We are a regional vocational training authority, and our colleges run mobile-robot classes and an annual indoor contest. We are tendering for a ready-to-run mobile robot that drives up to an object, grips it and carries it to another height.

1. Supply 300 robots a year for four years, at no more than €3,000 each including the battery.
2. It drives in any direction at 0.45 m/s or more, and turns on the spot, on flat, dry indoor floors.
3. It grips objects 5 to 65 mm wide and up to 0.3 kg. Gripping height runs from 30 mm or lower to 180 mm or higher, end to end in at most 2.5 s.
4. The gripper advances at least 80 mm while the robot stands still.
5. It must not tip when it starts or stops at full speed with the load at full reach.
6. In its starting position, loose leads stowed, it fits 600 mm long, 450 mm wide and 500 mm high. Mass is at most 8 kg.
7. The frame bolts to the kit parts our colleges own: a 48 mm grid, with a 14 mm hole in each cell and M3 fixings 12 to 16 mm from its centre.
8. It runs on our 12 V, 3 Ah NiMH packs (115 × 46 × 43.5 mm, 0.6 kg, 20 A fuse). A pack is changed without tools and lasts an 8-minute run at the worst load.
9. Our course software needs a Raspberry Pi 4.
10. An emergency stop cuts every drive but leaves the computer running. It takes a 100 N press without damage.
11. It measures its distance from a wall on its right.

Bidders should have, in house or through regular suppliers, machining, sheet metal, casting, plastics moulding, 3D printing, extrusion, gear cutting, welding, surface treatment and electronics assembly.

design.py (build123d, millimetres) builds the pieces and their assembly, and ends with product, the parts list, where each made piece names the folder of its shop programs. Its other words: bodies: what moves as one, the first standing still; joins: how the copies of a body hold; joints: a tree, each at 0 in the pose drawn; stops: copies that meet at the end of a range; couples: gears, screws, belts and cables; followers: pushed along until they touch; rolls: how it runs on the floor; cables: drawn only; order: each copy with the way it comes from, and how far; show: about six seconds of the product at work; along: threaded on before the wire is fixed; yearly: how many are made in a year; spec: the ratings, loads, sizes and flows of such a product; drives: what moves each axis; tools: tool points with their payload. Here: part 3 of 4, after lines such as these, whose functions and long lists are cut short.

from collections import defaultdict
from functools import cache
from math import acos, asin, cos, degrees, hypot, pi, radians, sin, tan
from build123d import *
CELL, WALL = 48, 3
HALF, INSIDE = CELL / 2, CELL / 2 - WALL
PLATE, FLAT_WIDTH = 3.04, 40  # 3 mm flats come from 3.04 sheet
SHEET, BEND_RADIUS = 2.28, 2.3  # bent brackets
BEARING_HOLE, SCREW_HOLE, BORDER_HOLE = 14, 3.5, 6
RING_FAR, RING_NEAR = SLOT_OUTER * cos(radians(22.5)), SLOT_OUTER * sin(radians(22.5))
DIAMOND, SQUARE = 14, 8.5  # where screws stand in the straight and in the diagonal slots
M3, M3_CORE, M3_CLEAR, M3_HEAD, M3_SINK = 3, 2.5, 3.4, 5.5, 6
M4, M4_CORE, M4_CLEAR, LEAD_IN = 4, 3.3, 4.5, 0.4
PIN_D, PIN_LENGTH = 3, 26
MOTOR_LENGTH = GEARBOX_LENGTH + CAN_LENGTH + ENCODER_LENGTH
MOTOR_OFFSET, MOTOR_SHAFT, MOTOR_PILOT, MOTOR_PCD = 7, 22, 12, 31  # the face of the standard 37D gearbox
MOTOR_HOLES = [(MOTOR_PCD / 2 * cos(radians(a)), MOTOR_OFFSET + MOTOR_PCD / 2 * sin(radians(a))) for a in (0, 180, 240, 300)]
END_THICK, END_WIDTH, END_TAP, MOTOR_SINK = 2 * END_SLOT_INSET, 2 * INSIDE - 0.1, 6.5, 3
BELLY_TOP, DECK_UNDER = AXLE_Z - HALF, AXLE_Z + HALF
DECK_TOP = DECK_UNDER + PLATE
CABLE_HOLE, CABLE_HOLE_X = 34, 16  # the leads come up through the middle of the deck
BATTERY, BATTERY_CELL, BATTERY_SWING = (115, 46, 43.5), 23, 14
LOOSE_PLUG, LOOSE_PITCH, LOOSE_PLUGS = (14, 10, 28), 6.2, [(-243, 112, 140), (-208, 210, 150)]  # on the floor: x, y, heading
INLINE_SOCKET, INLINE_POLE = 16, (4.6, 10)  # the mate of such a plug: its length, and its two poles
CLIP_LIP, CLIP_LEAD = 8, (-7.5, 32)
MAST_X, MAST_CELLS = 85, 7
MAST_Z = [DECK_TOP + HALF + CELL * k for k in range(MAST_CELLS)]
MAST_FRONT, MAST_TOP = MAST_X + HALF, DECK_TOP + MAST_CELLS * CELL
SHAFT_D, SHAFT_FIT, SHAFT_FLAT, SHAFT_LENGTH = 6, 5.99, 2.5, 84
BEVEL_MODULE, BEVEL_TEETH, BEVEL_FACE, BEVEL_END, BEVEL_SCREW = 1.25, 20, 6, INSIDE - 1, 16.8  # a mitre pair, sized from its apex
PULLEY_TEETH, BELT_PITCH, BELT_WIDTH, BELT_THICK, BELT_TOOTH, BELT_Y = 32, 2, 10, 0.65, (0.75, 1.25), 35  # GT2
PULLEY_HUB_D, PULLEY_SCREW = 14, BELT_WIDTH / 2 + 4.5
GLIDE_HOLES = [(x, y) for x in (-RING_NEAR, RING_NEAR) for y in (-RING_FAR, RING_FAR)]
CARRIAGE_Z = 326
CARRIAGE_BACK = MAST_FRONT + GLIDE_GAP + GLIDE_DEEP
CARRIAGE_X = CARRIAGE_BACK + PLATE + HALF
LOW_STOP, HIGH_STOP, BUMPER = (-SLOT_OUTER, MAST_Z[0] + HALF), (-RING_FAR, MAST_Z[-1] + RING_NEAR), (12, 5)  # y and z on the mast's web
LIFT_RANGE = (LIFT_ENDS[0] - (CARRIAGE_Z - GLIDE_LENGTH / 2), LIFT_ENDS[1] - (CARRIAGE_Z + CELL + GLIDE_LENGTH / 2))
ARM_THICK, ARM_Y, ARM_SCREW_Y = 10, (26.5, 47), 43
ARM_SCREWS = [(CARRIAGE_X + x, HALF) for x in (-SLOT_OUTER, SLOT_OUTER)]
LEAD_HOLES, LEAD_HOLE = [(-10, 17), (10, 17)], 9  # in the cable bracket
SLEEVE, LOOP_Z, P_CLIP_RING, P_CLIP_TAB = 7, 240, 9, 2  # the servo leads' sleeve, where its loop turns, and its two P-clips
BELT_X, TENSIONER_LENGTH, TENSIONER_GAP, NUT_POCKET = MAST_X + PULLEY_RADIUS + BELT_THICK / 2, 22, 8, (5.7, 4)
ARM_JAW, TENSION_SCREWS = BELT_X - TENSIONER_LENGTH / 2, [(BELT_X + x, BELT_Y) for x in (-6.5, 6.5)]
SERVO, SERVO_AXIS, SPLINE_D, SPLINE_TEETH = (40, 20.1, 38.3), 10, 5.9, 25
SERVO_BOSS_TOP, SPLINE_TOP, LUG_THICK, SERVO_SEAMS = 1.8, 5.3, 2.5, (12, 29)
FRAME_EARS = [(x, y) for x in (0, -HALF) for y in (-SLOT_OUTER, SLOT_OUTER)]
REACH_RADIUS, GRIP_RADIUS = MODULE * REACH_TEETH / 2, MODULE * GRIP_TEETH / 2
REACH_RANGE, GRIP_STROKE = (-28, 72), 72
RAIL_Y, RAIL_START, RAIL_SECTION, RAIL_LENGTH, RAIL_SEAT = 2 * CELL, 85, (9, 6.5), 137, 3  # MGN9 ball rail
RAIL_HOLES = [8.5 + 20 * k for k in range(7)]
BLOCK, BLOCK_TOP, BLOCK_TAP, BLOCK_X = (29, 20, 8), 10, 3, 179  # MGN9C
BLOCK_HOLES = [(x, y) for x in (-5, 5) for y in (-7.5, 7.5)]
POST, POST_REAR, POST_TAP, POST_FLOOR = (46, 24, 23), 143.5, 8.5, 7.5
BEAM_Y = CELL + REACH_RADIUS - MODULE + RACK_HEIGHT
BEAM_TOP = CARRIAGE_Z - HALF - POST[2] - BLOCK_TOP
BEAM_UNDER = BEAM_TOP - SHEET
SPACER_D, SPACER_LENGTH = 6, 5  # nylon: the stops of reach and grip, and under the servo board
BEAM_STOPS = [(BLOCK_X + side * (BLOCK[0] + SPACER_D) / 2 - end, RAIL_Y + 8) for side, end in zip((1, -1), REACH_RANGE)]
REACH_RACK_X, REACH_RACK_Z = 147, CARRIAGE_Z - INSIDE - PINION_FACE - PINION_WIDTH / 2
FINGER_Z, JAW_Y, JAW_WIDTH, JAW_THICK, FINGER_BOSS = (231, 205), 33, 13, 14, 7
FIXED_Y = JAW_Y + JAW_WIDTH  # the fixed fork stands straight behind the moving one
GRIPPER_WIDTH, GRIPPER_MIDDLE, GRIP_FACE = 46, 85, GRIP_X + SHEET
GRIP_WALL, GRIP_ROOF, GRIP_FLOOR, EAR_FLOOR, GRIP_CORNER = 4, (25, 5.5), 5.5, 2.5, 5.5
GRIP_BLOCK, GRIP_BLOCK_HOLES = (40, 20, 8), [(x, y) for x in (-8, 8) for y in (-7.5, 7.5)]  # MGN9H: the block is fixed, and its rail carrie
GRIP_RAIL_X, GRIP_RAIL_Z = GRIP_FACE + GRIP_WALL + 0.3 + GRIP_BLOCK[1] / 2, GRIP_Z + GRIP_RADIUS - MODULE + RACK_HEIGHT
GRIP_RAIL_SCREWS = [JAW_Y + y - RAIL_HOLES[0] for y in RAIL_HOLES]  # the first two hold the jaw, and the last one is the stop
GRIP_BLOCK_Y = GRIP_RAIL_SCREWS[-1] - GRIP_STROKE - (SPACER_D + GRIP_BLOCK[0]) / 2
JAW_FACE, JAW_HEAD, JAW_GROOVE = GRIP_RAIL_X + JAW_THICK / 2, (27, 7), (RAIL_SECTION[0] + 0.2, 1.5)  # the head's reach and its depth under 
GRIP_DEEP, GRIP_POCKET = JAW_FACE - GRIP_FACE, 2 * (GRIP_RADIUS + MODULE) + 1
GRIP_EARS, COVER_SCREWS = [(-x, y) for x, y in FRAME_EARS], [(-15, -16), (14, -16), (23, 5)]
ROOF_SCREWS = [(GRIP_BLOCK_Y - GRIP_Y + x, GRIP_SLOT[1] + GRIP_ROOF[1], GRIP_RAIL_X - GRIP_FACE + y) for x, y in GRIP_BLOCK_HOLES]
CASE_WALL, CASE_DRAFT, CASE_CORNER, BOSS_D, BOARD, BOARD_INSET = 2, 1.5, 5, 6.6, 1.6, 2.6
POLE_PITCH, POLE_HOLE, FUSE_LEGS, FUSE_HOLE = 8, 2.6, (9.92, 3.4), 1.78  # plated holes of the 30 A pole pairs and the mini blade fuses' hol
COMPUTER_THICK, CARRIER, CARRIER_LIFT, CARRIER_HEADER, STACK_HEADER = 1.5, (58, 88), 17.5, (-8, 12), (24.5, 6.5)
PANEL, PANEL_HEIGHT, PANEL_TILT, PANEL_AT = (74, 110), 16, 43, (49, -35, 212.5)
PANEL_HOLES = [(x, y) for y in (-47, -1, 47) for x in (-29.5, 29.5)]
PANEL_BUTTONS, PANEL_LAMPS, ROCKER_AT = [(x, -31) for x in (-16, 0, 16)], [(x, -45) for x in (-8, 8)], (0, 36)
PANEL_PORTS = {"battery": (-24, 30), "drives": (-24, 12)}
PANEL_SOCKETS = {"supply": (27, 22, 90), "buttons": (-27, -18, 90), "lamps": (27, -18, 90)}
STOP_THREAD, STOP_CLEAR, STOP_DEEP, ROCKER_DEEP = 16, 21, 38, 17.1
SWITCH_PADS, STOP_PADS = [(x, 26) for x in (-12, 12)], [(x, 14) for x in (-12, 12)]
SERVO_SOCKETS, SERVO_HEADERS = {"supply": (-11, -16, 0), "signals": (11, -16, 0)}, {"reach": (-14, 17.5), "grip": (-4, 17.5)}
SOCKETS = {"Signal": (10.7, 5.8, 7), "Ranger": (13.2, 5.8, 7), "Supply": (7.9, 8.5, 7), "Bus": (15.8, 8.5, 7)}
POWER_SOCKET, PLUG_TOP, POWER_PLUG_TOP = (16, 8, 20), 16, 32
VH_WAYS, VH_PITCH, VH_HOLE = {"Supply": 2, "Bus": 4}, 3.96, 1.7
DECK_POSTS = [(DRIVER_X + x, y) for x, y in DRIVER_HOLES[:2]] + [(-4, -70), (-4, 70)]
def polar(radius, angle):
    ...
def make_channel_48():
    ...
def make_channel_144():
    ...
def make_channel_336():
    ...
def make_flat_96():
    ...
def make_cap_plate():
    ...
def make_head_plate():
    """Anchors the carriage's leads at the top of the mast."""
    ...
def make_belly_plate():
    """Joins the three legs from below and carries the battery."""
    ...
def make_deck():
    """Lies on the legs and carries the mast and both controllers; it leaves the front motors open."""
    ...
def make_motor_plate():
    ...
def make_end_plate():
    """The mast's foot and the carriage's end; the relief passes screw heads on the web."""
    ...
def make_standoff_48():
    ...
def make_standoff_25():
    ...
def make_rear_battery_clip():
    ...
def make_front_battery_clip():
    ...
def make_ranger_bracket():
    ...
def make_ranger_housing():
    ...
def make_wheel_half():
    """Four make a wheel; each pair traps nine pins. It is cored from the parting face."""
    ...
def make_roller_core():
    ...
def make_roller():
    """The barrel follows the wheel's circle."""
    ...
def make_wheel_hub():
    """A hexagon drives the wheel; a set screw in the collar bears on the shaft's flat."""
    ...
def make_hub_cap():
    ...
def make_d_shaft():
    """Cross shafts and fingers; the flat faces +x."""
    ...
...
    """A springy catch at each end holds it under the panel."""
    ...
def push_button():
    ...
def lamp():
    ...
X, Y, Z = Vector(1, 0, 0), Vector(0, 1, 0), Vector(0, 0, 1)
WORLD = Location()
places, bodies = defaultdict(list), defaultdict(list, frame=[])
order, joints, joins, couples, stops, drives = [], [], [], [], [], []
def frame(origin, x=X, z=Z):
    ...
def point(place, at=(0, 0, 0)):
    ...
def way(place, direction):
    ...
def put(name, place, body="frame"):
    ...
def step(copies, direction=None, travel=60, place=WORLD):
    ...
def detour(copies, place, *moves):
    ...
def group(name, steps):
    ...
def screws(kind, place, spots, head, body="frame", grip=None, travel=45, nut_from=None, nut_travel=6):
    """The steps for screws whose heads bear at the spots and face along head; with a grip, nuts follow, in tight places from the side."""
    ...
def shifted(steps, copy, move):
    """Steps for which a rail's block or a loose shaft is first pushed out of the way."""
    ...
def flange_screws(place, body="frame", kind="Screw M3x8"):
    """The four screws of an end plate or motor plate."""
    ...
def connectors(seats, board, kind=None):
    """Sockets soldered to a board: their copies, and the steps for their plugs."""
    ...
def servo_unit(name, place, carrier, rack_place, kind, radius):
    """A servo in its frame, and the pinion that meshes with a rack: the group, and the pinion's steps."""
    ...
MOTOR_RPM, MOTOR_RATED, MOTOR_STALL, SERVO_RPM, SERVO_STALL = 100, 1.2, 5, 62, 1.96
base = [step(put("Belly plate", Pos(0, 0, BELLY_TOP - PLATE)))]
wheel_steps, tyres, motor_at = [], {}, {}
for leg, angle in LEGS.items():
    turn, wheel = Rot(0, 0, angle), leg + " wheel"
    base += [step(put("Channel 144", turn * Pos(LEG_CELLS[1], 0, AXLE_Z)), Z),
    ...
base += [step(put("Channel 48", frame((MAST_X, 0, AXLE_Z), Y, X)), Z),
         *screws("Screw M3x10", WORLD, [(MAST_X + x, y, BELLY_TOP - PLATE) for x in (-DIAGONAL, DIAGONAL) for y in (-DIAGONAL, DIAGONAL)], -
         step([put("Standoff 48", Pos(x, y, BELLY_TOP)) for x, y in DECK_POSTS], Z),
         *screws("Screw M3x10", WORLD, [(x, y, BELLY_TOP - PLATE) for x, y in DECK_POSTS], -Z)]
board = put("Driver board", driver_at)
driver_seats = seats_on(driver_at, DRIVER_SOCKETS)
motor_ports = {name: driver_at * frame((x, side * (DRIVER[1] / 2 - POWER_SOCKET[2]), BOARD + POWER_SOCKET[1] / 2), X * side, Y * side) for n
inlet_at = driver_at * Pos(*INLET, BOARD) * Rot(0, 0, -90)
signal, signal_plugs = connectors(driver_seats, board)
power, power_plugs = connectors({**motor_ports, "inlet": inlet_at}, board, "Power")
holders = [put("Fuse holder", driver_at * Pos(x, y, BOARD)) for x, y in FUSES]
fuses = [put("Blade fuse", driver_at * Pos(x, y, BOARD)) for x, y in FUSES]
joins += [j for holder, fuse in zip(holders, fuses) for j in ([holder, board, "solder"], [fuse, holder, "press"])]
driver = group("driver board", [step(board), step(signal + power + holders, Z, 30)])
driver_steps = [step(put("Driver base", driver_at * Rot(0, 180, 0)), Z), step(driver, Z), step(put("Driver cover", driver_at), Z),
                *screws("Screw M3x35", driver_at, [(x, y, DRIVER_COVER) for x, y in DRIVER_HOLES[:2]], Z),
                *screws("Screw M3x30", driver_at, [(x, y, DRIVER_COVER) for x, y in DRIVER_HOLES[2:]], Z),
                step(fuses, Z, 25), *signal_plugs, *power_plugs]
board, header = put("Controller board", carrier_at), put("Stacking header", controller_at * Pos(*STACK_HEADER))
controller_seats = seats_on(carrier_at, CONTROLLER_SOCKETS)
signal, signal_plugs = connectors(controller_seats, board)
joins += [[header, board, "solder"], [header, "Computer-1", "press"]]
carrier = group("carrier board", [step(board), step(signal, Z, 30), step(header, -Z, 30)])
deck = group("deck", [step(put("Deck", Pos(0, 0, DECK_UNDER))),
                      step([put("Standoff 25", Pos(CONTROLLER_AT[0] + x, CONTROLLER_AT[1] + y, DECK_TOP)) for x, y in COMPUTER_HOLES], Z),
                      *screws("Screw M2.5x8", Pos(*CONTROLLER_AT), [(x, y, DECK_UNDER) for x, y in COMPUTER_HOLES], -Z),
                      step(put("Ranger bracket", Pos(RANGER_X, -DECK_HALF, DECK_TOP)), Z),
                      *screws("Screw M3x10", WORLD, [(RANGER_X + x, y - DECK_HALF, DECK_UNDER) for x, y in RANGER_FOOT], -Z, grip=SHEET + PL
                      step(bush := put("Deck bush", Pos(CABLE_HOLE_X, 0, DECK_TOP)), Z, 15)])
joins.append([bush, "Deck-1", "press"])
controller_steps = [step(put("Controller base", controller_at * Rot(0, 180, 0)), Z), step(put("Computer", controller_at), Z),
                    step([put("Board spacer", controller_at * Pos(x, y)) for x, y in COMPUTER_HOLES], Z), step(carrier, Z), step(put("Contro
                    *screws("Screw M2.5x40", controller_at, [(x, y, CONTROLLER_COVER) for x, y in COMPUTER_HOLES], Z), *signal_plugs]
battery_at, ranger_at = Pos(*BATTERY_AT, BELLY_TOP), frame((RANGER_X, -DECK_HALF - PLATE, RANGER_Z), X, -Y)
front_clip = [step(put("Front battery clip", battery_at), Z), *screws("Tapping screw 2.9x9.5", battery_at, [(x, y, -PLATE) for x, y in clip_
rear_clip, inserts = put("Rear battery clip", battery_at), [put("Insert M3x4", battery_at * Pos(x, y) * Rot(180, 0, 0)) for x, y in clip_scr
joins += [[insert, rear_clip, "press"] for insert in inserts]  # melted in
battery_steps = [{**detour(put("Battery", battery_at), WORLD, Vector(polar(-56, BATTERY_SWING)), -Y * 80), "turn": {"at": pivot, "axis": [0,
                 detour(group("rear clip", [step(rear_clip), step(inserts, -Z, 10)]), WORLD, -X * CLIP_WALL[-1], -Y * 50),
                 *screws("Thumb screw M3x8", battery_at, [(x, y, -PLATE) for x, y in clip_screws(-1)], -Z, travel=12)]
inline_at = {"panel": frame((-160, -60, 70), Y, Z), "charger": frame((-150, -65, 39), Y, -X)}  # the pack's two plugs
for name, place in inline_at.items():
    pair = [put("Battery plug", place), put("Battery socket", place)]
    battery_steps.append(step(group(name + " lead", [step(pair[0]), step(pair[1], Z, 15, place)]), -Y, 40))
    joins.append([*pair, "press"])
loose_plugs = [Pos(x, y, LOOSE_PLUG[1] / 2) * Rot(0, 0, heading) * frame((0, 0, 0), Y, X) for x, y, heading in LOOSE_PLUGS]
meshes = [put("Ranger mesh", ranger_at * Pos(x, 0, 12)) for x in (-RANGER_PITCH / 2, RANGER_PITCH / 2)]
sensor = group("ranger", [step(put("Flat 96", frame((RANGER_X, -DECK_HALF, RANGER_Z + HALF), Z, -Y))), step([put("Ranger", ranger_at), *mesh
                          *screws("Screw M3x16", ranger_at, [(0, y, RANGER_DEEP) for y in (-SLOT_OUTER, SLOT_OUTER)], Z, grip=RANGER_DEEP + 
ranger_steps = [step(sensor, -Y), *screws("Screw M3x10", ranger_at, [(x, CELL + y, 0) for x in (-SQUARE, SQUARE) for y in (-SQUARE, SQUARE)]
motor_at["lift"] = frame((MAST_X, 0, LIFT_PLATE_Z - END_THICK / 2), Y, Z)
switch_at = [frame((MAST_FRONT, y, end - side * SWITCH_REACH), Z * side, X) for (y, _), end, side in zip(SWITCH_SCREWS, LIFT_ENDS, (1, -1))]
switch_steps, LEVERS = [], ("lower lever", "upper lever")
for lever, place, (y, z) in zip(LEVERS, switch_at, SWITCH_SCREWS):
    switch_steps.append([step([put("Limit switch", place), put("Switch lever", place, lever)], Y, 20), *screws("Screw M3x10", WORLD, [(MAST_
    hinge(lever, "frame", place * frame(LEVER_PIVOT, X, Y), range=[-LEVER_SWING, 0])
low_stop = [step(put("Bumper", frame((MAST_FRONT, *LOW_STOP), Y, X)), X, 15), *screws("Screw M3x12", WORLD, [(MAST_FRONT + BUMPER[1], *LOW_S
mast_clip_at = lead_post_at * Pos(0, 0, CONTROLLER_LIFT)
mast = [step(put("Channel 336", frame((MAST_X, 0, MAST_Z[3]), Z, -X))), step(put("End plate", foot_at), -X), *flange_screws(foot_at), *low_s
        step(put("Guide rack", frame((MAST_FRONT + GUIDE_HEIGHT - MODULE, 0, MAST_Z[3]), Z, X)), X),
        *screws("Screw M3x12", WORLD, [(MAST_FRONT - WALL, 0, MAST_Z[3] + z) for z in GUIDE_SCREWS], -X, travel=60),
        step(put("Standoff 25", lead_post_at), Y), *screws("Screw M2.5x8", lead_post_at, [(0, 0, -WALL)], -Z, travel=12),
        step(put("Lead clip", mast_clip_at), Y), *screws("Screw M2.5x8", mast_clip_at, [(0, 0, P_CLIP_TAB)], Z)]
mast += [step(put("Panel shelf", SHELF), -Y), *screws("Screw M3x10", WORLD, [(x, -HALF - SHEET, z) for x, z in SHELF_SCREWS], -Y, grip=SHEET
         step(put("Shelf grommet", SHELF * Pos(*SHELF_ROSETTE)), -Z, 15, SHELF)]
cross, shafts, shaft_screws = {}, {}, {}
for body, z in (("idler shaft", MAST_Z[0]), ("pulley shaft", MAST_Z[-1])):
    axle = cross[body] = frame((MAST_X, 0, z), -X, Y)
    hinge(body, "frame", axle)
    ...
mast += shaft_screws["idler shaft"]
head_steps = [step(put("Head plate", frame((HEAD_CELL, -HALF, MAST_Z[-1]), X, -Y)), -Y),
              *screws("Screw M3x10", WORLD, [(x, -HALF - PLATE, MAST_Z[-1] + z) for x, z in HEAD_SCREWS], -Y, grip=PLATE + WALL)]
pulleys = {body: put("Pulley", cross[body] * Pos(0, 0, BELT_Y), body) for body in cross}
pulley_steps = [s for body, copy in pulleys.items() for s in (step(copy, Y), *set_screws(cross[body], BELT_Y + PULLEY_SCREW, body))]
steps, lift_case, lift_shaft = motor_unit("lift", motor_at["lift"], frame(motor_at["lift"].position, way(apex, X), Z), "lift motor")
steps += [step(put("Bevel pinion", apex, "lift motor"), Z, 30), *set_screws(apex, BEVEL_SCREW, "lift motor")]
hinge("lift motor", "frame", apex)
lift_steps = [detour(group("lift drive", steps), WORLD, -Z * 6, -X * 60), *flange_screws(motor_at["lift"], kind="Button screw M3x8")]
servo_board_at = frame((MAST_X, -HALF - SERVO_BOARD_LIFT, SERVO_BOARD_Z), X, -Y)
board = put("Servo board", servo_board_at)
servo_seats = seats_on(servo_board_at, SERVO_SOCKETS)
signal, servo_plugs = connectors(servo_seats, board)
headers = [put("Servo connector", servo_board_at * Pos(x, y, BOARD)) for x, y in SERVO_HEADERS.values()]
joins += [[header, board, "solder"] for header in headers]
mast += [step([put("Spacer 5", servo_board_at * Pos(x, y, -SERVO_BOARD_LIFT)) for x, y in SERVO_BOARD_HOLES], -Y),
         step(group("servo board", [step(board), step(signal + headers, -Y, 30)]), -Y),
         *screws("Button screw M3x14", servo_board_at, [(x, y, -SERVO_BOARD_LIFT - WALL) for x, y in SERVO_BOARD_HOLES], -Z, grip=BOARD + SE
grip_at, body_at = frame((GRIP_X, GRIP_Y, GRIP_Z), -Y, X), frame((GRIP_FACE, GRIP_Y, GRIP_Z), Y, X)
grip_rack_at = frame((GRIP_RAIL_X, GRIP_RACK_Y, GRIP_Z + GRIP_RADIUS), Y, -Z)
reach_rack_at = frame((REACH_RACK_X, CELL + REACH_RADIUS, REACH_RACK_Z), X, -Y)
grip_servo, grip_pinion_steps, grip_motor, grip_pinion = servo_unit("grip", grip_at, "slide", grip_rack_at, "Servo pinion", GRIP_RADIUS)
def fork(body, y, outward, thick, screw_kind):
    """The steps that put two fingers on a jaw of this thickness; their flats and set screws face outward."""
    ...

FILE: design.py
grip_rack, grip_block = put("Grip rack", grip_rack_at, "jaw"), put("Grip block", frame((GRIP_RAIL_X, GRIP_BLOCK_Y, GRIP_RAIL_Z), Y, Z), "slide")
rail_seats = [(GRIP_RAIL_X, y, GRIP_RAIL_Z + RAIL_SEAT) for y in GRIP_RAIL_SCREWS]
grip_stop = put("Spacer 5", Pos(rail_seats[-1]), "jaw")
jaw = group("jaw", [step([put("Grip rail", frame((GRIP_RAIL_X, JAW_Y - RAIL_HOLES[0], GRIP_RAIL_Z), Y, Z), "jaw"), grip_block]),
                    step(put("Moving jaw", frame((JAW_FACE - JAW_THICK, JAW_Y, FINGER_Z[0]), Y, X), "jaw"), -Z), step(grip_rack, -Z),
                    *shifted(screws("Screw M3x8", WORLD, rail_seats[:3], Z, "jaw"), grip_block, Y * 50), *screws("Screw M3x8", WORLD, rail_seats[4:5], Z, "jaw"),
                    step(grip_stop, Z, 15), *screws("Button screw M3x12", Pos(0, 0, SPACER_LENGTH), rail_seats[-1:], Z, "jaw"),
                    *fork("jaw", JAW_Y, -Y, JAW_THICK, "Screw M4x20")])
rail_at, block_at = Pos(RAIL_START, RAIL_Y, BEAM_TOP), Pos(BLOCK_X, RAIL_Y, BEAM_TOP)
post_at, reach_rack = Pos(POST_MIDDLE, RAIL_Y, CARRIAGE_Z - HALF), put("Rack", reach_rack_at, "slide")
reach_stops = [step([put("Spacer 5", Pos(x, y, BEAM_TOP), "slide") for x, y in BEAM_STOPS], Z, 15),
               *screws("Screw M3x12", WORLD, [(x, y, BEAM_TOP + SPACER_LENGTH) for x, y in BEAM_STOPS], Z, "slide", SPACER_LENGTH + SHEET)]
reach_block = put("Rail block", block_at, "carriage")
slide = [step(put("Slide beam", Pos(BEAM_MIDDLE, BEAM_Y, BEAM_UNDER), "slide")), step([put("Rail", rail_at, "slide"), reach_block], Z),
         *screws("Screw M3x10", WORLD, [(x, RAIL_Y, BEAM_TOP + RAIL_SEAT) for x in RAIL_SCREWS[:2]], Z, "slide", RAIL_SEAT + SHEET), *reach_stops,
         step(put("Gripper bracket", frame((GRIP_FACE, GRIPPER_MIDDLE, BEAM_UNDER), -Y, -Z), "slide"), -Z),
         *shifted(screws("Screw M3x12", WORLD, [(x, RAIL_Y, BEAM_TOP + RAIL_SEAT) for x in RAIL_SCREWS[2:]], Z, "slide", RAIL_SEAT + 2 * SHEET), reach_block, -X * 5),
         step(put("Gripper body", body_at, "slide"), X), *fork("slide", FIXED_Y, Y, GRIP_DEEP, "Screw M4x30"), detour(grip_servo, WORLD, -X * 7, -Z * 60),
         *screws("Screw M3x12", body_at, [(x, y, EAR_FLOOR) for x, y in GRIP_EARS], Z, "slide"),
         step(jaw, -Y, 150), *screws("Screw M3x8", body_at, ROOF_SCREWS, Y, "slide"), *grip_pinion_steps, step(put("Gripper cover", body_at * Pos(0, 0, GRIP_DEEP), "slide"), X, 120),
         *screws("Button screw M3x8", body_at, [(x, y, GRIP_DEEP + PLATE) for x, y in COVER_SCREWS], Z, "slide"),
         step(reach_rack, -Y), *screws("Button screw M3x8", WORLD, [(x, BEAM_Y + SHEET, REACH_RACK_Z) for x in RACK_SCREWS], Y, "slide"),
         step(put("Block post", post_at, "carriage"), Z), *screws("Screw M3x10", post_at, [(x, y, POST_FLOOR - POST[2]) for x, y in POST_BORES], Z, "carriage")]
slide = group("slide", slide)

# Carriage
reach_at, cap_at = frame((CARRIAGE_X, CELL, CARRIAGE_Z - INSIDE), Y, -Z), frame((CARRIAGE_X, END_THICK - HALF, CARRIAGE_Z), -Z, -Y)
reach_servo, reach_pinion_steps, reach_motor, reach_pinion = servo_unit("reach", reach_at, "carriage", reach_rack_at, "Reach pinion", REACH_RADIUS)
glide_at = [frame((CARRIAGE_BACK, 0, z), Z, X) for z in (CARRIAGE_Z, CARRIAGE_Z + CELL)]
glides = [put("Glide", place, "carriage") for place in glide_at]
arm_at = Pos(0, 0, CARRIAGE_Z + HALF)
tensioner_at = arm_at * Pos(0, 0, -TENSIONER_GAP - ARM_THICK)
carriage_clip_at = frame((CARRIAGE_X - HALF, CELL - RING_NEAR, CARRIAGE_Z + RING_FAR), Y, -X)
lead_grip_at = frame((CARRIAGE_BACK + PLATE, -28, CARRIAGE_Z + CELL), -Z, X)
carriage = group("carriage", [
    step(put("Flat 96", frame((CARRIAGE_BACK, 0, CARRIAGE_Z + HALF), Z, X), "carriage")), step(glides, -X),
    step(put("Channel 144", frame((CARRIAGE_X, CELL, CARRIAGE_Z), Y, X), "carriage"), X),
    *screws("Screw M3x16", glide_at[0], [(x, y, PLATE + WALL) for x, y in GLIDE_HOLES], Z, "carriage", travel=70),
    step(put("Cable bracket", lead_grip_at, "carriage"), X),
    *screws("Screw M3x16", glide_at[1], [(x, y, PLATE + SHEET) for x, y in GLIDE_HOLES], Z, "carriage"),
    step([put("Lead grommet", lead_grip_at * frame((x, 0, z), X, Y), "carriage") for x, z in LEAD_HOLES], -Y, 15),
    step(put("End plate", cap_at, "carriage"), -Y), *flange_screws(cap_at, "carriage"), step(put("Cap plate", cap_at * Pos(0, 0, END_THICK), "carriage"), -Y),
    *screws("Screw M3x10", cap_at, [(*polar(DIAMOND, a), END_THICK + PLATE) for a in range(0, 360, 90)], Z, "carriage"),
    step(put("Lead clip", carriage_clip_at, "carriage"), -X, 20), *screws("Screw M3x10", carriage_clip_at, [(0, 0, P_CLIP_TAB)], Z, "carriage", P_CLIP_TAB + WALL),
    step(put("Belt arm", arm_at, "carriage"), Z), *screws("Screw M3x16", arm_at, [(x, y, -WALL) for x, y in ARM_SCREWS], -Z, "carriage", ARM_THICK + WALL, travel=18),
    step([put("Lock nut M3", arm_at * Pos(x, y, ARM_THICK - NUT_POCKET[1]) * Rot(0, 0, 90), "carriage") for x, y in TENSION_SCREWS], Z, 10),
    step(put("Belt tensioner", tensioner_at, "carriage"), -Z, 20), *screws("Screw M3x30", tensioner_at, [(x, y, 0) for x, y in TENSION_SCREWS], -Z, "carriage"),
    detour(reach_servo, WORLD, Z * 5.4, Y * 130), *screws("Screw M3x10", reach_at, [(x, y, WALL) for x, y in FRAME_EARS], Z, "carriage"), *reach_pinion_steps,
    step(slide, Y, 80), *screws("Screw M3x10", post_at, [(x, y, WALL) for x, y in POST_TAPS], Z, "carriage", travel=12),
    step([put("Channel grommet", Pos(CARRIAGE_X, y, CARRIAGE_Z + INSIDE), "carriage") for y in (2 * CELL, 0)], Z, 10),
    step(put("Channel bush", frame((CARRIAGE_X, 0, CARRIAGE_Z - HALF), X, -Z), "carriage"), -Z, 10)])
joins.append(["Channel bush-1", "Channel 144-4", "press"])

# The carriage comes down over the mast's top, with the upper shaft pushed back; the head plate, the upper stop and switch, the pulleys and the belt follow
high_stop = screws("Screw M3x6", WORLD, [(MAST_FRONT, *HIGH_STOP)], X, grip=WALL, nut_from=Z)
high_stop[0] = detour(high_stop[0]["put"], WORLD, X * 8, -Y * 30)  # the carriage is pushed down while this screw is tightened
mast += [*shifted([step(carriage, Z, 150)], shafts["pulley shaft"], -Y * (SHAFT_LENGTH - CELL - 2)), *shaft_screws["pulley shaft"], *head_steps, *high_stop, *switch_steps[1], *pulley_steps,
         {"put": [put("Belt", frame((MAST_X, BELT_Y, MAST_Z[3]), Z, Y))], "in_place": "threaded"},
         *screws("Tapping screw 2.9x19", WORLD, [(ARM_JAW, ARM_SCREW_Y, place.position.Z + ARM_THICK / 2) for place in (arm_at, tensioner_at)], -X, "carriage")]
mast = group("mast", mast)

# Power panel
panel_at = Pos(*PANEL_AT) * Rot(0, -PANEL_TILT, 0) * Pos(0, 0, CELL)
panel_face, board = panel_at * Pos(0, 0, PANEL_HEIGHT), put("Panel board", panel_at)
panel_seats = {name: panel_at * Pos(x, y) * Rot(180, 0, -angle) for name, (x, y, angle) in PANEL_SOCKETS.items()}
panel_ports = {name: panel_at * Pos(x, y) * Rot(0, 180, 0) for name, (x, y) in PANEL_PORTS.items()}
signal, signal_plugs = connectors(panel_seats, board)
power, power_plugs = connectors(panel_ports, board, "Power")
keys = [put(kind, panel_at * Pos(x, y, BOARD)) for kind, spots in (("Push button", PANEL_BUTTONS), ("Lamp", PANEL_LAMPS)) for x, y in spots]
cover, rocker = put("Panel cover", panel_at), put("Main switch", panel_face * Pos(*ROCKER_AT))
joins += [*([key, board, "solder"] for key in keys), [rocker, cover, "snap"]]
panel_board = group("panel board", [step(board), step(keys, Z, 30, panel_at), step(signal + power, -Z, 30, panel_at)])
panel = group("panel", [step(cover), step([put("Stop switch", panel_face), put("Stop mushroom", panel_face)], Z, 50, panel_at),
                        step(put("Stop nut", panel_face * Pos(0, 0, -CASE_WALL) * Rot(180, 0, 0)), -Z, 45, panel_at), step(rocker, Z, 30, panel_at), step(panel_board, -Z, 50, panel_at),
                        *screws("Screw M3x20", panel_face, [(x, y, 0) for x, y in PANEL_HOLES[4:]], Z, grip=PANEL_HEIGHT), *signal_plugs, *power_plugs])
panel_steps = [step([put("Standoff 48", panel_at * Pos(x, y, -CELL)) for x, y in PANEL_HOLES[:4]], Z, 60, panel_at),
               *screws("Screw M3x8", panel_at, [(x, y, -CELL - SHEET) for x, y in PANEL_HOLES[:4]], -Z, travel=12)]
panel_top = [step(panel, Z, 60, panel_at), *screws("Screw M3x25", panel_face, [(x, y, 0) for x, y in PANEL_HOLES[:4]], Z)]

order += [*base, *front_clip, step(deck, Z), *screws("Screw M3x10", WORLD, [(x, y, DECK_TOP) for x, y in DECK_POSTS[2:]], Z), *driver_steps, *controller_steps,
          *ranger_steps, step(mast, Z, 100), *screws("Screw M3x12", WORLD, [(MAST_X + x, y, DECK_UNDER - WALL) for x, y in (polar(DIAMOND, a) for a in range(0, 360, 90))], -Z, travel=14),
          *panel_steps, *panel_top, *wheel_steps, *battery_steps, step([put("Battery plug", place) for place in loose_plugs], Z)]

# The three sliding axes and their drive trains
joints += [{"name": "lift", "type": "slide", "on": "frame", "moves": "carriage", "at": [CARRIAGE_BACK, 0, CARRIAGE_Z], "axis": [0, 0, 1], "range": LIFT_RANGE},
           {"name": "reach", "type": "slide", "on": "carriage", "moves": "slide", "at": point(block_at), "axis": [1, 0, 0], "range": REACH_RANGE},
           {"name": "grip", "type": "slide", "on": "slide", "moves": "jaw", "at": point(grip_rack_at), "axis": [0, -1, 0], "range": [0, GRIP_STROKE]}]
joints.sort(key=lambda j: ("frame", "carriage", "slide").index(j["on"]) if j["on"] in ("frame", "carriage", "slide") else 3)
BELT_TRAVEL = PULLEY_TEETH * BELT_PITCH / 360  # mm a degree
couples += [{"follows": "pulley shaft", "drive": "lift", "ratio": -1 / BELT_TRAVEL, "between": [pulleys["pulley shaft"], "Belt arm-1"], "belt": "Belt-1"},  # the arm is clamped to the belt's end and moves with it
            {"follows": "idler shaft", "drive": "pulley shaft", "between": [pulleys["idler shaft"], pulleys["pulley shaft"]], "belt": "Belt-1"},
            {"follows": "lift motor", "drive": "pulley shaft", "ratio": -1, "between": ["Bevel pinion-1", "Bevel gear-1"]},
            {"follows": "reach pinion", "drive": "reach", "ratio": degrees(1 / REACH_RADIUS), "between": [reach_pinion, reach_rack]},
            {"follows": "grip pinion", "drive": "grip", "ratio": degrees(1 / GRIP_RADIUS), "between": [grip_pinion, grip_rack]}]
stops += [*({"joint": "lift", "at": end, "between": [glide, *stop[0]["put"]]} for end, glide, stop in zip(LIFT_RANGE, glides, (low_stop, high_stop))),
          *({"joint": "reach", "at": end, "between": [stop, reach_block]} for end, stop in zip(REACH_RANGE, reach_stops[0]["put"])),
          {"joint": "grip", "at": 0, "between": ["Moving jaw-1", "Gripper body-1"]},
          {"joint": "grip", "at": GRIP_STROKE, "between": [grip_stop, grip_block]}]
LIFT_FORCE = 0.8 * 1000 / degrees(BELT_TRAVEL)  # N for each N m, less the losses of gears and belt
LIFT_PEAK = 1.45  # N m at the driver board's limit of 3.9 A: 114 N, where the belt would jump at about 180
# Both servos turn to a position: reach takes 286 of their 300 degrees, and grip 258
drives += [{"joint": "lift", "by": [lift_case, lift_shaft], "rated": round(MOTOR_RATED * LIFT_FORCE), "peak": round(LIFT_PEAK * LIFT_FORCE), "speed": round(6 * MOTOR_RPM * BELT_TRAVEL)},
           *({"joint": name, "by": motor, "rated": round(SERVO_STALL / 3 * force), "peak": round(SERVO_STALL * force), "speed": round(6 * SERVO_RPM * radians(radius))}
             for name, motor, radius in (("reach", reach_motor, REACH_RADIUS), ("grip", grip_motor, GRIP_RADIUS)) for force in [0.9 * 1000 / radius])]

# ---------------------------------------------------------------- wiring
RED, BLACK, WHITE = "red rubber", "black rubber", "white rubber"
POWER_CORE, SIGNAL_LEAD, THIN_CORE, SERVO_LEAD, LOOM = 2.6, 2.4, 1.5, 2.2, 10  # 14 AWG, four cores of 26 AWG, 20 AWG, three cores of 22 AWG, spiral wrap
TWIST_SPANS = 3  # a lead's twist lies in the last spans of its way


def lead(size, finishes, start, end, via, poles=(0, 0), ends_on="frame"):
    """Cores side by side between two terminals, whose z axes point out of them. A point on the way is on the frame unless it names a body.
    Every terminal has its plus pole, or its first pin, toward -x; the first core joins these, and the lead twists to suit."""
    bodies_ = ["frame", *(p[3] if len(p) > 3 else "frame" for p in via), ends_on]
    points = [start.position, *(Vector(*p[:3]) for p in via), end.position]
    headings = [Vector(way(start, Z)), *(((b - a).normalized() + (c - b).normalized()).normalized() for a, b, c in zip(points, points[1:], points[2:])), Vector(way(end, -Z))]
    across = [Vector(way(start, X))]
    for heading in headings[1:]:
        across.append((across[-1] - heading * heading.dot(across[-1])).normalized())
    twist = across[-1].get_signed_angle(Vector(way(end, X)), headings[-1])
    across = [side.rotate(Axis((0, 0, 0), heading), twist * max(0, 1 - (len(via) + 1 - k) / TWIST_SPANS)) for k, (side, heading) in enumerate(zip(across, headings))]
    pitches = [poles[0] or size, *[size] * len(via), poles[1] or size]
    return [{"d": size, "finish": finish, "through": [[body, point(Pos(p + side * pitch * (k - (len(finishes) - 1) / 2))), way(WORLD, heading)]
                                                      for body, p, heading, side, pitch in zip(bodies_, points, headings, across, pitches)]} for k, finish in enumerate(finishes)]


def plug_end(seat, along=0):
    return seat * Pos(along, 0, PLUG_TOP)


def pole_ends(seat):
    return seat * Pos(0, 0, POWER_PLUG_TOP)


def toward(origin, heading):
    return Plane(origin, z_dir=heading).location


def under_panel(*points):
    return [tuple(point(panel_at, p)) for p in points]


def switch_links(pads, middle, deep):
    """Loops from a panel switch's two tabs to their pads in the panel board."""
    links, down = [], Rot(180, 0, 0)
    for side, pad in zip((-1, 1), pads):
        tab, pad = Vector(middle[0] + 2.5 * side, middle[1], PANEL_HEIGHT - deep), Vector(*pad)
        span = Vector(pad.X - tab.X, pad.Y - tab.Y)
        bow = [tab + span * (0.5 - 0.5 * cos(radians(a))) - Z * (span.length / 2 * sin(radians(a))) for a in (45, 90, 135, 180)[:3 if tab.Z > -5 else 4]]
        links += lead(POWER_CORE, [RED], panel_at * Pos(tab) * down, panel_at * Pos(pad) * down, under_panel(*bow))
    return links


motor_ends = {name: place * Pos(0, MOTOR_OFFSET, -MOTOR_LENGTH) * Rot(180, 0, 0) for name, place in motor_at.items()}
pack_end = battery_at * frame((-BATTERY[0] / 2 + 1.5, *CLIP_LEAD), Y, -X)
ARCH = [(4, -4, 169), (-48, -2, 168), (-108, 0, 161), (-136, 0, 149)]

MOTOR_WAYS = {"rear": [(-14, 0, 56), (4, 1, 68), (8, 7, 84), (7, 26, 92), (-22, 62, 90), (-62, 80, 90), (-83, 76, 93)],
              "left": [(14, 22, 56), (12, 8, 64), (17, 3, 78), (22, 12, 92), (18, 38, 93), (-16, 70, 93), (-46, 77, 94)],
              "right": [(14, -22, 56), (12, -8, 64), (17, -3, 78), (22, -12, 92), (22, -48, 90), (6, -70, 86), (-42, -69, 86), (-66, -72, 84), (-82, -77, 87)],
              "lift": [(76, -3, 236), (62, -3, 204), (42, -5, 162), (14, -22, 151), (-18, -46, 141), (-48, -52, 121), (-68, -58, 112), (-73, -68, 102), (-64, -73, 95)]}
ENCODER_WAYS = {"rear": [(-12, -3, 53), (8, -2, 66), (12, 6, 82), (8, 26, 88), (-14, 46, 104), (-60, 46, 122), (-96, 39, 120)],
                "left": [(17, 22, 52), (15, 6, 60), (21, 1, 77), (27, 10, 90), (18, 34, 94), (-12, 42, 108), (-44, 40, 120), (-66, 37, 118)],
                "right": [(17, -22, 52), (15, -6, 60), (21, -1, 77), (26, -12, 88), (12, -34, 91), (-14, -32, 96), (-30, -36, 114), (-62, -46, 122), (-96, -39, 120)],
                "lift": [(72, 5, 238), (58, 7, 204), (42, 10, 163), (12, -3, 152), (-24, -22, 144), (-62, -35, 121)]}
# The servo leads are tied to the head plate and pass behind the mast. Between a clip on the mast and one on the carriage they hang in a sleeve, whose loop follows the lift.
mast_ring, carriage_ring = (Vector(point(place, (P_CLIP_RING, 0, P_CLIP_RING / 2))) for place in (mast_clip_at, carriage_clip_at))
loop_radius = (carriage_ring.X - mast_ring.X) / 2
LOOP = [(mast_ring.X + loop_radius * (1 - cos(radians(a))), mast_ring.Y, LOOP_Z - loop_radius * sin(radians(a))) for a in (0, 45, 90)]
SLEEVE_WAY = [tuple(mast_ring + Z * 8), tuple(mast_ring - Z * 8), *LOOP, (*(carriage_ring - Z * 40), "carriage"), (*(carriage_ring - Z * 8), "carriage"), (*(carriage_ring + Z * 8), "carriage")]
SERVO_WAY = [(62, -56, 290), (50, -42, 300), (47, -20, 322), (46, -15, 366), (46, 8, 382), (52, 36, 366), (70, 52, 320), (78, 53.5, 292), *SLEEVE_WAY,
             (130, 52, 366, "carriage"), (142, 42, 380, "carriage"), (150, 16, 384, "carriage"), (150, -8, 384, "carriage"), (150, -29, 384, "carriage"), (150, -40, 374, "carriage"), (150, -29, 364, "carriage")]


def beside(way_, shift):
    return [(x + shift, *rest) for x, *rest in way_]


# Supply rails
#   battery   NiMH pack, 12 V, 20 A fuse -> its plug -> 14 AWG pair in the loom -> panel board -> main switch (20 A)
#   drives    main switch -> emergency stop (20 A; it cuts all motors and servos) -> 14 AWG pair -> driver board, 12 V
#   logic     main switch -> 3 A fuse -> 20 AWG pair -> controller board, 12 V 1.2 A -> 5 V 2 A (computer, ranger, bus) -> 3.3 V
#   servos    driver board's 5 A fuse -> 20 AWG pair -> servo board, 12 V 2.8 A -> 6 V 5 A
#   The driver board chops the three wheels' current at 11.7 A together and the lift's at 3.9 A: with servos and logic the pack gives 19.6 A at most
#   A 15 V suppressor diode across its inlet takes what pushed or braking motors feed back while the stop or the main switch is open
# Loads and inputs
#   rear, right, left and lift motors (3.4 A rated, 11 A stall): a 5 A fuse, a bridge and a shunt with its amplifier each on the driver board, by a 14 AWG pair; no brakes, no fans
#   their four Hall encoders: the driver board's encoder sockets, 3.3 V, by a four-core lead each
#   lower and upper limit switches: the driver board's limit socket, by a two-core lead each
#   reach and grip servos (2.5 A stall): the servo board's headers, by a three-core lead each; their pulses come from the controller board
#   ranger (5 V, on the one five-way plug), three buttons, two lamps and the stop's state: the controller board, by four-core leads
#   driver board to controller board: CAN, green and yellow, and 5 V, red and black, on which the encoders go on counting after an emergency stop
#   two shrouded plugs on the battery rail, one for the charger and one for a bench supply; they are tucked under the deck for a run
inline_ends = {name: (place * Rot(180, 0, 0), place * Pos(0, 0, LOOSE_PLUG[2] + INLINE_SOCKET)) for name, place in inline_at.items()}
battery_port = pole_ends(panel_ports["battery"])
cables = [
    *lead(POWER_CORE, (RED, BLACK), pack_end * Pos(0, 2), inline_ends["panel"][0], [(-149, -57, 57), (-157, -59.5, 61)], (0, LOOSE_PITCH)),
    *lead(POWER_CORE, (RED, BLACK), battery_port, inline_ends["panel"][1],
          [(26, -5, 190), (19, -5, 175), *((x, y - 2.6, z) for x, y, z in ARCH), (-152, -22, 140), (-159, -48, 132)], (POLE_PITCH, LOOSE_PITCH)),
    *lead(POWER_CORE, (RED, BLACK), pole_ends(panel_ports["drives"]), pole_ends(inlet_at), [(25, -16, 196), (14, -9, 188), (-8, -8, 186), (-54, -8, 162), (-100, -4, 140), (-132, 0, 136)], (POLE_PITCH, POLE_PITCH)),
    *lead(POWER_CORE, (RED, BLACK), battery_port, loose_plugs[1] * Rot(180, 0, 0),
          [(27, -2, 190), (20, -1, 174), *((x, y + 2.6, z) for x, y, z in ARCH), (-154, 16, 130), (-158, 52, 96), (-162, 90, 44), (-170, 150, 12), (-186, 194, 5)], (POLE_PITCH, LOOSE_PITCH)),
    *lead(POWER_CORE, (RED, BLACK), pack_end * Pos(0, -2), inline_ends["charger"][0], [(-144, -55, 55), (-149, -62, 51), (-145, -66, 45)], (0, LOOSE_PITCH)),
    *lead(POWER_CORE, (RED, BLACK), inline_ends["charger"][1], loose_plugs[0] * Rot(180, 0, 0), [(-212, -54, 37), (-224, -10, 32), (-228, 60, 14), (-231, 98, 6)], (LOOSE_PITCH, LOOSE_PITCH)),
    *lead(SLEEVE, [BLACK], toward(SLEEVE_WAY[0], -Z), toward(SLEEVE_WAY[-1][:3], -Z), SLEEVE_WAY[1:-1], ends_on="carriage"),
    *lead(LOOM, [BLACK], toward(ARCH[0], -X), toward(ARCH[-1], (0.7, 0, 0.7)), ARCH[1:-1]),
    *switch_links(SWITCH_PADS, ROCKER_AT, ROCKER_DEEP), *switch_links(STOP_PADS, (0, 0), STOP_DEEP),
    *(core for name, end in motor_ends.items() for core in (*lead(POWER_CORE, (RED, BLACK), end * Pos(0, -3), pole_ends(motor_ports[name]), MOTOR_WAYS[name], (0, POLE_PITCH)),
                                                             *lead(SIGNAL_LEAD, [BLACK], end * Pos(0, 2), plug_end(driver_seats[name]), ENCODER_WAYS[name]))),
    *lead(THIN_CORE, (RED, "green rubber", "yellow rubber", BLACK), plug_end(driver_seats["bus"]), plug_end(controller_seats["bus"]),
          [(-118, -37, 122), (-70, -28, 131), (-28, -28, 151), (-10, -30, 156)], (VH_PITCH, VH_PITCH)),
    *lead(THIN_CORE, (RED, BLACK), plug_end(panel_seats["supply"]), plug_end(controller_seats["supply"]), [(54, -12, 238), (50, -10, 200), (30, -2, 168), (5, 2, 157)], (VH_PITCH, VH_PITCH)),
    *lead(SIGNAL_LEAD, [BLACK], plug_end(panel_seats["buttons"]), plug_end(controller_seats["buttons"]),
          [*under_panel((-17, -20, -30), (-4, -25, -40), (-2, -26, -56)), (54, -54, 184), (38, -36, 160)]),
    *lead(SIGNAL_LEAD, [RED], plug_end(panel_seats["lamps"]), plug_end(controller_seats["lamps"]),
          [*under_panel((17, -20, -30), (4, -23, -40), (2, -24, -57)), (59, -50, 180), (50, -32, 156), (37, -18, 153)]),
    *lead(SIGNAL_LEAD, [RED], ranger_at * Rot(180, 0, 0), plug_end(controller_seats["ranger"]),
          [(-39, -76, 48), (-30, -74, 50), (-17, -80, 56), (-7, -86, 72), (-12, -82, 92), (-22, -56, 118), (-20, -26, 148), (-9, -15, 155)]),
    *lead(THIN_CORE, (RED, BLACK), plug_end(servo_seats["supply"]), plug_end(driver_seats["servo supply"]),
          [(82, -58, 253), (94, -64, 243), (84, -68, 222), (42, -68, 180), (8, -50, 158), (-40, -12, 138), (-110, 18, 124), (-136, 22, 118)], (VH_PITCH, VH_PITCH)),
    *lead(SIGNAL_LEAD, [RED], plug_end(servo_seats["signals"]), plug_end(controller_seats["servos"]),
          [(96, -58, 243), (86, -56, 218), (64, -46, 176), (54, -26, 152), (46, -8, 152), (36, 0, 153)]),
    *lead(THIN_CORE, [BLACK], switch_at[0] * frame((9.5, -3.2, 6), X, -Y), plug_end(driver_seats["limits"], -2.5),
          [(114, 30, 120), (113, 38, 96), (96, 42, 82), (62, 43, 83), (4, 40, 110), (-24, 28, 122)]),
    *lead(THIN_CORE, [BLACK], switch_at[1] * frame((4.5, 0, 14), Y, -X), plug_end(driver_seats["limits"], 2.5),
          [(121, 13, 415), (106, 7, 419), (66, 11, 416), (55, 17, 384), (54, 17, 190), (40, 20, 154), (-6, 22, 146), (-28, 20, 128)]),
    *lead(SERVO_LEAD, [RED], plug_end(servo_board_at * Pos(*SERVO_HEADERS["reach"], BOARD)), reach_at * frame((SERVO_AXIS, 0, 7 - SERVO[2]), Y, X),
          [*beside(SERVO_WAY, -1.2), (149, -6, 364, "carriage"), (155, 40, 368, "carriage"), (157, 82, 365, "carriage"), (157, 96, 349, "carriage"), (156, 84, 337, "carriage")], ends_on="carriage"),
    *lead(SERVO_LEAD, [WHITE], plug_end(servo_board_at * Pos(*SERVO_HEADERS["grip"], BOARD)), grip_at * frame((SERVO_AXIS, 0, 7 - SERVO[2]), Y, X),
          [(72, -59, 287), *beside(SERVO_WAY, 1.2), (153, -10, 363, "carriage"), (157, 0, 352, "carriage"), (157, 0, 300, "carriage"),
           (152, -6, 268, "carriage"), (150, -2, 236, "carriage"), (166, 24, 216, "slide"), (168, 48, 226, "slide")], ends_on="slide"),
]


def copies(name, piece):
    return [place * piece for place in places[name]]


if __name__ == "__main__":
    assembly = Compound(children=[
        *copies("Belly plate", make_belly_plate()),  # Belly plate
        *copies("Deck", make_deck()),  # Deck
        *copies("Channel 48", make_channel_48()),  # Channel 48
        *copies("Channel 144", make_channel_144()),  # Channel 144
        *copies("Channel 336", make_channel_336()),  # Channel 336
        *copies("Flat 96", make_flat_96()),  # Flat 96
        *copies("Cap plate", make_cap_plate()),  # Cap plate
        *copies("Head plate", make_head_plate()),  # Head plate
        *copies("Motor plate", make_motor_plate()),  # Motor plate
        *copies("End plate", make_end_plate()),  # End plate
        *copies("Standoff 48", make_standoff_48()),  # Standoff 48
        *copies("Standoff 25", make_standoff_25()),  # Standoff 25
        *copies("Rear battery clip", make_rear_battery_clip()),  # Rear battery clip
        *copies("Front battery clip", make_front_battery_clip()),  # Front battery clip
        *copies("Ranger bracket", make_ranger_bracket()),  # Ranger bracket
        *copies("Ranger housing", make_ranger_housing()),  # Ranger housing
        *copies("Wheel half", make_wheel_half()),  # Wheel half
        *copies("Roller", make_roller()),  # Roller
        *copies("Roller core", make_roller_core()),  # Roller core
        *copies("Wheel hub", make_wheel_hub()),  # Wheel hub
        *copies("Hub cap", make_hub_cap()),  # Hub cap
        *copies("D shaft", make_d_shaft()),  # D shaft
        *copies("Collar", make_collar()),  # Collar
        *copies("Guide rack", make_guide_rack()),  # Guide rack
        *copies("Glide", make_glide()),  # Glide
        *copies("Belt arm", make_belt_arm()),  # Belt arm
        *copies("Belt tensioner", make_belt_tensioner()),  # Belt tensioner
        *copies("Cable bracket", make_cable_bracket()),  # Cable bracket
        *copies("Servo frame", make_servo_frame()),  # Servo frame
        *copies("Servo pinion", make_servo_pinion()),  # Servo pinion
        *copies("Reach pinion", make_reach_pinion()),  # Reach pinion
        *copies("Rack", make_rack()),  # Rack
        *copies("Grip rack", make_grip_rack()),  # Grip rack
        *copies("Block post", make_block_post()),  # Block post
        *copies("Slide beam", make_slide_beam()),  # Slide beam
        *copies("Gripper bracket", make_gripper_bracket()),  # Gripper bracket
        *copies("Gripper body", make_gripper_body()),  # Gripper body
        *copies("Gripper cover", make_gripper_cover()),  # Gripper cover
        *copies("Moving jaw", make_moving_jaw()),  # Moving jaw
        *copies("Finger socket", make_finger_socket()),  # Finger socket
        *copies("Finger tip", make_finger_tip()),  # Finger tip
        *copies("Driver base", make_driver_base()),  # Driver base
        *copies("Driver cover", make_driver_cover()),  # Driver cover
        *copies("Driver board", make_driver_board()),  # Driver board
        *copies("Controller base", make_controller_base()),  # Controller base
        *copies("Controller cover", make_controller_cover()),  # Controller cover
        *copies("Controller board", make_controller_board()),  # Controller board
        *copies("Panel shelf", make_panel_shelf()),  # Panel shelf
        *copies("Panel cover", make_panel_cover()),  # Panel cover
        *copies("Panel board", make_panel_board()),  # Panel board
        *copies("Servo board", make_servo_board()),  # Servo board
        *copies("Gearmotor", gearmotor()),  # Gearmotor
        *copies("Encoder cap", encoder_cap()),  # Encoder cap
        *copies("Motor shaft", motor_shaft()),  # Motor shaft
        *copies("Servo", servo()),  # Servo
        *copies("Servo spline", servo_spline()),  # Servo spline
        *copies("Bearing outer ring", bearing_outer()),  # Bearing outer ring
        *copies("Bearing inner ring", bearing_inner()),  # Bearing inner ring
        *copies("Bevel pinion", bevel_gear()),  # Bevel pinion
        *copies("Bevel gear", bevel_gear()),  # Bevel gear
        *copies("Pulley", pulley()),  # Pulley
        *copies("Belt", belt()),  # Belt
        *copies("Rail", rail()),  # Rail
        *copies("Grip rail", rail()),  # Grip rail
        *copies("Rail block", rail_block(BLOCK, BLOCK_HOLES)),  # Rail block
        *copies("Grip block", rail_block(GRIP_BLOCK, GRIP_BLOCK_HOLES)),  # Grip block
        *copies("Limit switch", limit_switch()),  # Limit switch
        *copies("Switch lever", switch_lever()),  # Switch lever
        *copies("Battery", battery()),  # Battery
        *copies("Battery plug", battery_plug()),  # Battery plug
        *copies("Battery socket", battery_socket()),  # Battery socket
        *copies("Ranger", ranger()),  # Ranger
        *copies("Ranger mesh", ranger_mesh()),  # Ranger mesh
        *copies("Computer", computer()),  # Computer
        *copies("Stacking header", stacking_header()),  # Stacking header
        *copies("Board spacer", sleeve(5, 2.7, CARRIER_LIFT)),  # Board spacer
        *copies("Spacer 5", sleeve(SPACER_D, 3.2, SPACER_LENGTH)),  # Spacer 5
        *copies("Bumper", sleeve(BUMPER[0], 3.2, BUMPER[1])),  # Bumper
        *copies("Lead clip", lead_clip()),  # Lead clip
        *copies("Signal socket", socket(SOCKETS["Signal"], 1.5)),  # Signal socket
        *copies("Signal plug", plug(SOCKETS["Signal"], 1.5, PLUG_TOP)),  # Signal plug
        *copies("Ranger socket", socket(SOCKETS["Ranger"], 1.5)),  # Ranger socket
        *copies("Ranger plug", plug(SOCKETS["Ranger"], 1.5, PLUG_TOP)),  # Ranger plug
        *copies("Supply socket", socket(SOCKETS["Supply"], 1.5)),  # Supply socket
        *copies("Supply plug", plug(SOCKETS["Supply"], 1.5, PLUG_TOP)),  # Supply plug
        *copies("Bus socket", socket(SOCKETS["Bus"], 1.5)),  # Bus socket
        *copies("Bus plug", plug(SOCKETS["Bus"], 1.5, PLUG_TOP)),  # Bus plug
        *copies("Power socket", socket(POWER_SOCKET, 11)),  # Power socket
        *copies("Power plug", plug(POWER_SOCKET, 11, POWER_PLUG_TOP)),  # Power plug
        *copies("Servo connector", block(7.8, 2.6, PLUG_TOP)),  # Servo connector
        *copies("Shelf grommet", grommet(BEARING_HOLE, SHEET)),  # Shelf grommet
        *copies("Channel grommet", grommet(BEARING_HOLE, WALL)),  # Channel grommet
        *copies("Lead grommet", grommet(LEAD_HOLE, SHEET)),  # Lead grommet
        *copies("Deck bush", push_bush(CABLE_HOLE, PLATE)),  # Deck bush
        *copies("Channel bush", push_bush(BEARING_HOLE, WALL)),  # Channel bush
        *copies("Fuse holder", fuse_holder()),  # Fuse holder
        *copies("Blade fuse", blade_fuse()),  # Blade fuse
        *copies("Stop switch", stop_switch()),  # Stop switch
        *copies("Stop mushroom", stop_mushroom()),  # Stop mushroom
        *copies("Stop nut", nut(19, STOP_THREAD, 3)),  # Stop nut
        *copies("Main switch", rocker_switch()),  # Main switch
        *copies("Push button", push_button()),  # Push button
        *copies("Lamp", lamp()),  # Lamp
        *copies("Roller pin", sleeve(PIN_D, 0, PIN_LENGTH)),  # Roller pin
        *copies("Screw M2.5x8", cap_screw(8, 2.5)),  # Screw M2.5x8
        *copies("Screw M2.5x40", cap_screw(40, 2.5)),  # Screw M2.5x40
        *copies("Screw M3x6", cap_screw(6)),  # Screw M3x6
        *copies("Screw M3x8", cap_screw(8)),  # Screw M3x8
        *copies("Screw M3x10", cap_screw(10)),  # Screw M3x10
        *copies("Screw M3x12", cap_screw(12)),  # Screw M3x12
        *copies("Screw M3x16", cap_screw(16)),  # Screw M3x16
        *copies("Screw M3x20", cap_screw(20)),  # Screw M3x20
        *copies("Screw M3x25", cap_screw(25)),  # Screw M3x25
        *copies("Screw M3x30", cap_screw(30)),  # Screw M3x30
        *copies("Screw M3x35", cap_screw(35)),  # Screw M3x35
        *copies("Screw M4x10", cap_screw(10, M4)),  # Screw M4x10
        *copies("Screw M4x20", cap_screw(20, M4)),  # Screw M4x20
        *copies("Screw M4x30", cap_screw(30, M4)),  # Screw M4x30
        *copies("Button screw M3x8", button_screw(8)),  # Button screw M3x8
        *copies("Button screw M3x10", button_screw(10)),  # Button screw M3x10
        *copies("Button screw M3x12", button_screw(12)),  # Button screw M3x12
        *copies("Button screw M3x14", button_screw(14)),  # Button screw M3x14
        *copies("Tapping screw 2.9x9.5", tapping_screw(9.5)),  # Tapping screw 2.9x9.5
        *copies("Tapping screw 2.9x19", tapping_screw(19)),  # Tapping screw 2.9x19
        *copies("Thumb screw M3x8", thumb_screw(8)),  # Thumb screw M3x8
        *copies("Set screw M3x4", set_screw(3, 4)),  # Set screw M3x4
        *copies("Set screw M4x8", set_screw(4, 8)),  # Set screw M4x8
        *copies("Insert M3x4", heat_set_insert()),  # Insert M3x4
        *copies("Nut M3", toothed_nut()),  # Nut M3
        *copies("Lock nut M3", nut(locking=True)),  # Lock nut M3
    ])


def made(material, finish, *names):
    return {name: {"folder": name.lower().replace(" ", "_"), "material": material, "finish": finish} for name in names}


def bought(name, finish, material, grams, *threads, **more):
    return {"bought": name, "finish": finish, "material": material, "grams": grams, **({"threads": list(threads)} if threads else {}), **more}


def female(start, end, d=M3, pitch=0.5):
    return {"male": False, "d": d, "pitch": pitch, "from": list(start), "to": list(end)}


BLUE, CASE_BLUE, BRIGHT_BLUE = "#124cae anodised", "#1c45b4 plastic", "#1c7de0 plastic"
GEARMOTOR, SERVO_NAME = "DC gear motor 12 V 61:1, 100 rpm, 11 A stall, with Hall encoder", "servo 6 V, 1.96 N m, 62 rpm, 300 degrees, 25T"
BEARING, MITRE, BALL_RAIL = "flanged ball bearing 6 x 14 x 5", "bevel gear m1.25, 20 teeth, mitre, 6 mm D bore", "ball rail slide MGN9{} x 137"
LIMIT, RANGER, STOP = "lever limit switch 5 A on a slotted foot", "ultrasonic ranger 5 V", "emergency stop switch 16 mm, 20 A, twist to release"
STANDARD = {"Screw": "ISO4762", "Button screw": "ISO7380", "Tapping screw": "TAPPING", "Set screw": "ISO4026", "Lock nut": "ISO10511"}

product = {
    "name": "Three-wheel omni contest robot with lift, reach and gripper",
    "yearly": 300,
    "pieces": {
        **made("aluminium 6061-T6", BLUE, "Belly plate", "Deck", "Channel 48", "Channel 144", "Channel 336", "Flat 96", "Cap plate", "Head plate", "Motor plate", "End plate",
               "Standoff 48", "Standoff 25", "Collar", "Servo frame", "Servo pinion", "Reach pinion", "Block post", "Gripper cover"),
        **made("aluminium 6061-T6", "#66708c anodised", "Gripper body", "Moving jaw"),
        **made("aluminium 5052-H32", BLUE, "Ranger bracket", "Cable bracket", "Slide beam", "Gripper bracket", "Panel shelf"),
        **made("aluminium 6061-T6", "#18181c anodised", "Wheel hub", "Hub cap", "Glide"),
        **made("aluminium 6061-T6", "aluminium", "Finger socket"),
        **made("stainless steel 420", "stainless steel", "D shaft"),
        **made("acetal (POM)", "#2e2f33 plastic", "Guide rack", "Rack", "Grip rack"),
        **made("acetal (POM)", "white plastic", "Roller core"),
        **made("TPU", "#e3dc3c plastic", "Roller"),
        **made("TPU", BRIGHT_BLUE, "Finger tip"),
        **made("ABS", CASE_BLUE, "Wheel half", "Driver base", "Driver cover", "Controller base", "Controller cover"),
        **made("ABS", BRIGHT_BLUE, "Panel cover"),
        **made("PETG", CASE_BLUE, "Rear battery clip", "Front battery clip", "Ranger housing", "Belt arm", "Belt tensioner"),
        **made("FR4", "green plastic", "Driver board", "Controller board", "Panel board"),
        **made("FR4", "black plastic", "Servo board"),
        "Gearmotor": bought(GEARMOTOR, "steel", "steel", 305, *(female((x, y, 0), (x, y, -6.5)) for x, y in MOTOR_HOLES)),
        "Encoder cap": bought(GEARMOTOR, BRIGHT_BLUE, "ABS", 15),
        "Motor shaft": bought(GEARMOTOR, "steel", "steel", 10),
        "Servo": bought(SERVO_NAME, "black plastic", "PA6", 62),
        "Servo spline": bought(SERVO_NAME, "steel", "steel", 2, female((0, 0, SPLINE_TOP), (0, 0, SPLINE_TOP - 6.5))),
        "Bearing outer ring": bought(BEARING, "steel", "steel", 2.4),
        "Bearing inner ring": bought(BEARING, "steel", "steel", 1.2),
        **{name: bought(MITRE, "steel", "steel", 22, female((PULLEY_HUB_D / 2, 0, BEVEL_SCREW), (SHAFT_FLAT, 0, BEVEL_SCREW))) for name in ("Bevel pinion", "Bevel gear")},
        "Pulley": bought("timing pulley GT2, 32 teeth, 6 mm D bore", BLUE, "aluminium", 12, female((PULLEY_HUB_D / 2, 0, PULLEY_SCREW), (SHAFT_FLAT, 0, PULLEY_SCREW))),
        "Belt": bought("timing belt GT2 x 10, open, cut to 630", "black rubber", "rubber", 9),
        "Rail": bought(BALL_RAIL.format("C"), "stainless steel", "stainless steel", 51),
        "Rail block": bought(BALL_RAIL.format("C"), "stainless steel", "stainless steel", 16, *(female((x, y, BLOCK_TOP), (x, y, BLOCK_TOP - BLOCK_TAP)) for x, y in BLOCK_HOLES)),
        "Grip rail": bought(BALL_RAIL.format("H"), "stainless steel", "stainless steel", 51),
        "Grip block": bought(BALL_RAIL.format("H"), "stainless steel", "stainless steel", 26, *(female((x, y, BLOCK_TOP), (x, y, BLOCK_TOP - BLOCK_TAP)) for x, y in GRIP_BLOCK_HOLES)),
        "Limit switch": bought(LIMIT, "black plastic", "PA6", 3),
        "Switch lever": bought(LIMIT, "stainless steel", "stainless spring steel 301", 0.2),
        "Battery": bought("NiMH battery pack 12 V 3000 mAh, 10 cells, with 20 A fuse", BRIGHT_BLUE, "steel", 600),
        "Battery plug": bought("battery connector plug, 2 poles, 20 A", "black plastic", "PA6", 5),
        "Battery socket": bought("battery connector socket, 2 poles, 20 A", "black plastic", "PA6", 4),
        "Ranger": bought(RANGER, "aluminium", "aluminium", 8),
        "Ranger mesh": bought(RANGER, "black plastic", "PA6", 0.2),
        "Computer": bought("single-board computer Raspberry Pi 4, 5 V 6 W", "steel", "FR4", 46),
        "Stacking header": bought("connector socket 2 x 20, 2.54 pitch, 15 high", "black plastic", "PA6", 6),
        "Board spacer": bought("nylon spacer 5 x 2.7 x 17.5", "white plastic", "PA6", 0.3),
        "Spacer 5": bought("nylon spacer 6 x 3.2 x 5", "white plastic", "PA6", 0.1),
        "Bumper": bought("nylon spacer 12 x 3.2 x 5", "black plastic", "PA6", 0.6),
        "Lead clip": bought("nylon cable clamp, P-clip for 7 mm", "black plastic", "PA6", 0.6),

        **{f"{kind} {half}": bought(f"connector {half} {series}", "white plastic", "PA6", grams) for half in ("socket", "plug")
           for kind, series, grams in (("Signal", "Molex KK 254, 4 ways, 3 A", 0.5), ("Ranger", "Molex KK 254, 5 ways, 3 A", 0.6),
                                       ("Supply", "JST VH, 2 ways, 10 A", 0.7), ("Bus", "JST VH, 4 ways, 10 A", 1.3))},
        "Power socket": bought("power connector socket, 2 poles, 30 A", "red plastic", "PC", 5),
        "Power plug": bought("power connector plug, 2 poles, 30 A", "red plastic", "PC", 5),
        "Servo connector": bought("servo connector, 3 pins at 2.54, header with plug", "black plastic", "PA6", 0.6),
        "Shelf grommet": bought("cable grommet for a 14 mm hole in 2.3 sheet", "black rubber", "rubber", 0.7),
        "Channel grommet": bought("cable grommet for a 14 mm hole in 3 sheet", "black rubber", "rubber", 0.7),
        "Lead grommet": bought("cable grommet for a 9 mm hole in 2.3 sheet", "black rubber", "rubber", 0.3),
        "Deck bush": bought("cable grommet, push-in, for a 34 mm hole in 3 sheet", "black rubber", "rubber", 1.2),
        "Channel bush": bought("cable grommet, push-in, for a 14 mm hole in 3 sheet", "black rubber", "rubber", 0.5),
        "Fuse holder": bought("holder for a mini blade fuse", "black plastic", "PA6", 1.5),
        "Blade fuse": bought("mini blade fuse 5 A", "#c6d63c plastic", "PA6", 0.5),
        "Stop switch": bought(STOP, "grey plastic", "PA6", 16, {"male": True, "d": STOP_THREAD, "pitch": 1, "from": [0, 0, 0], "to": [0, 0, -10]}),
        "Stop mushroom": bought(STOP, "#c0202c plastic", "PA6", 4),
        "Stop nut": bought("panel nut M16x1", "black plastic", "PA6", 1, female((0, 0, 0), (0, 0, 3), STOP_THREAD, 1)),
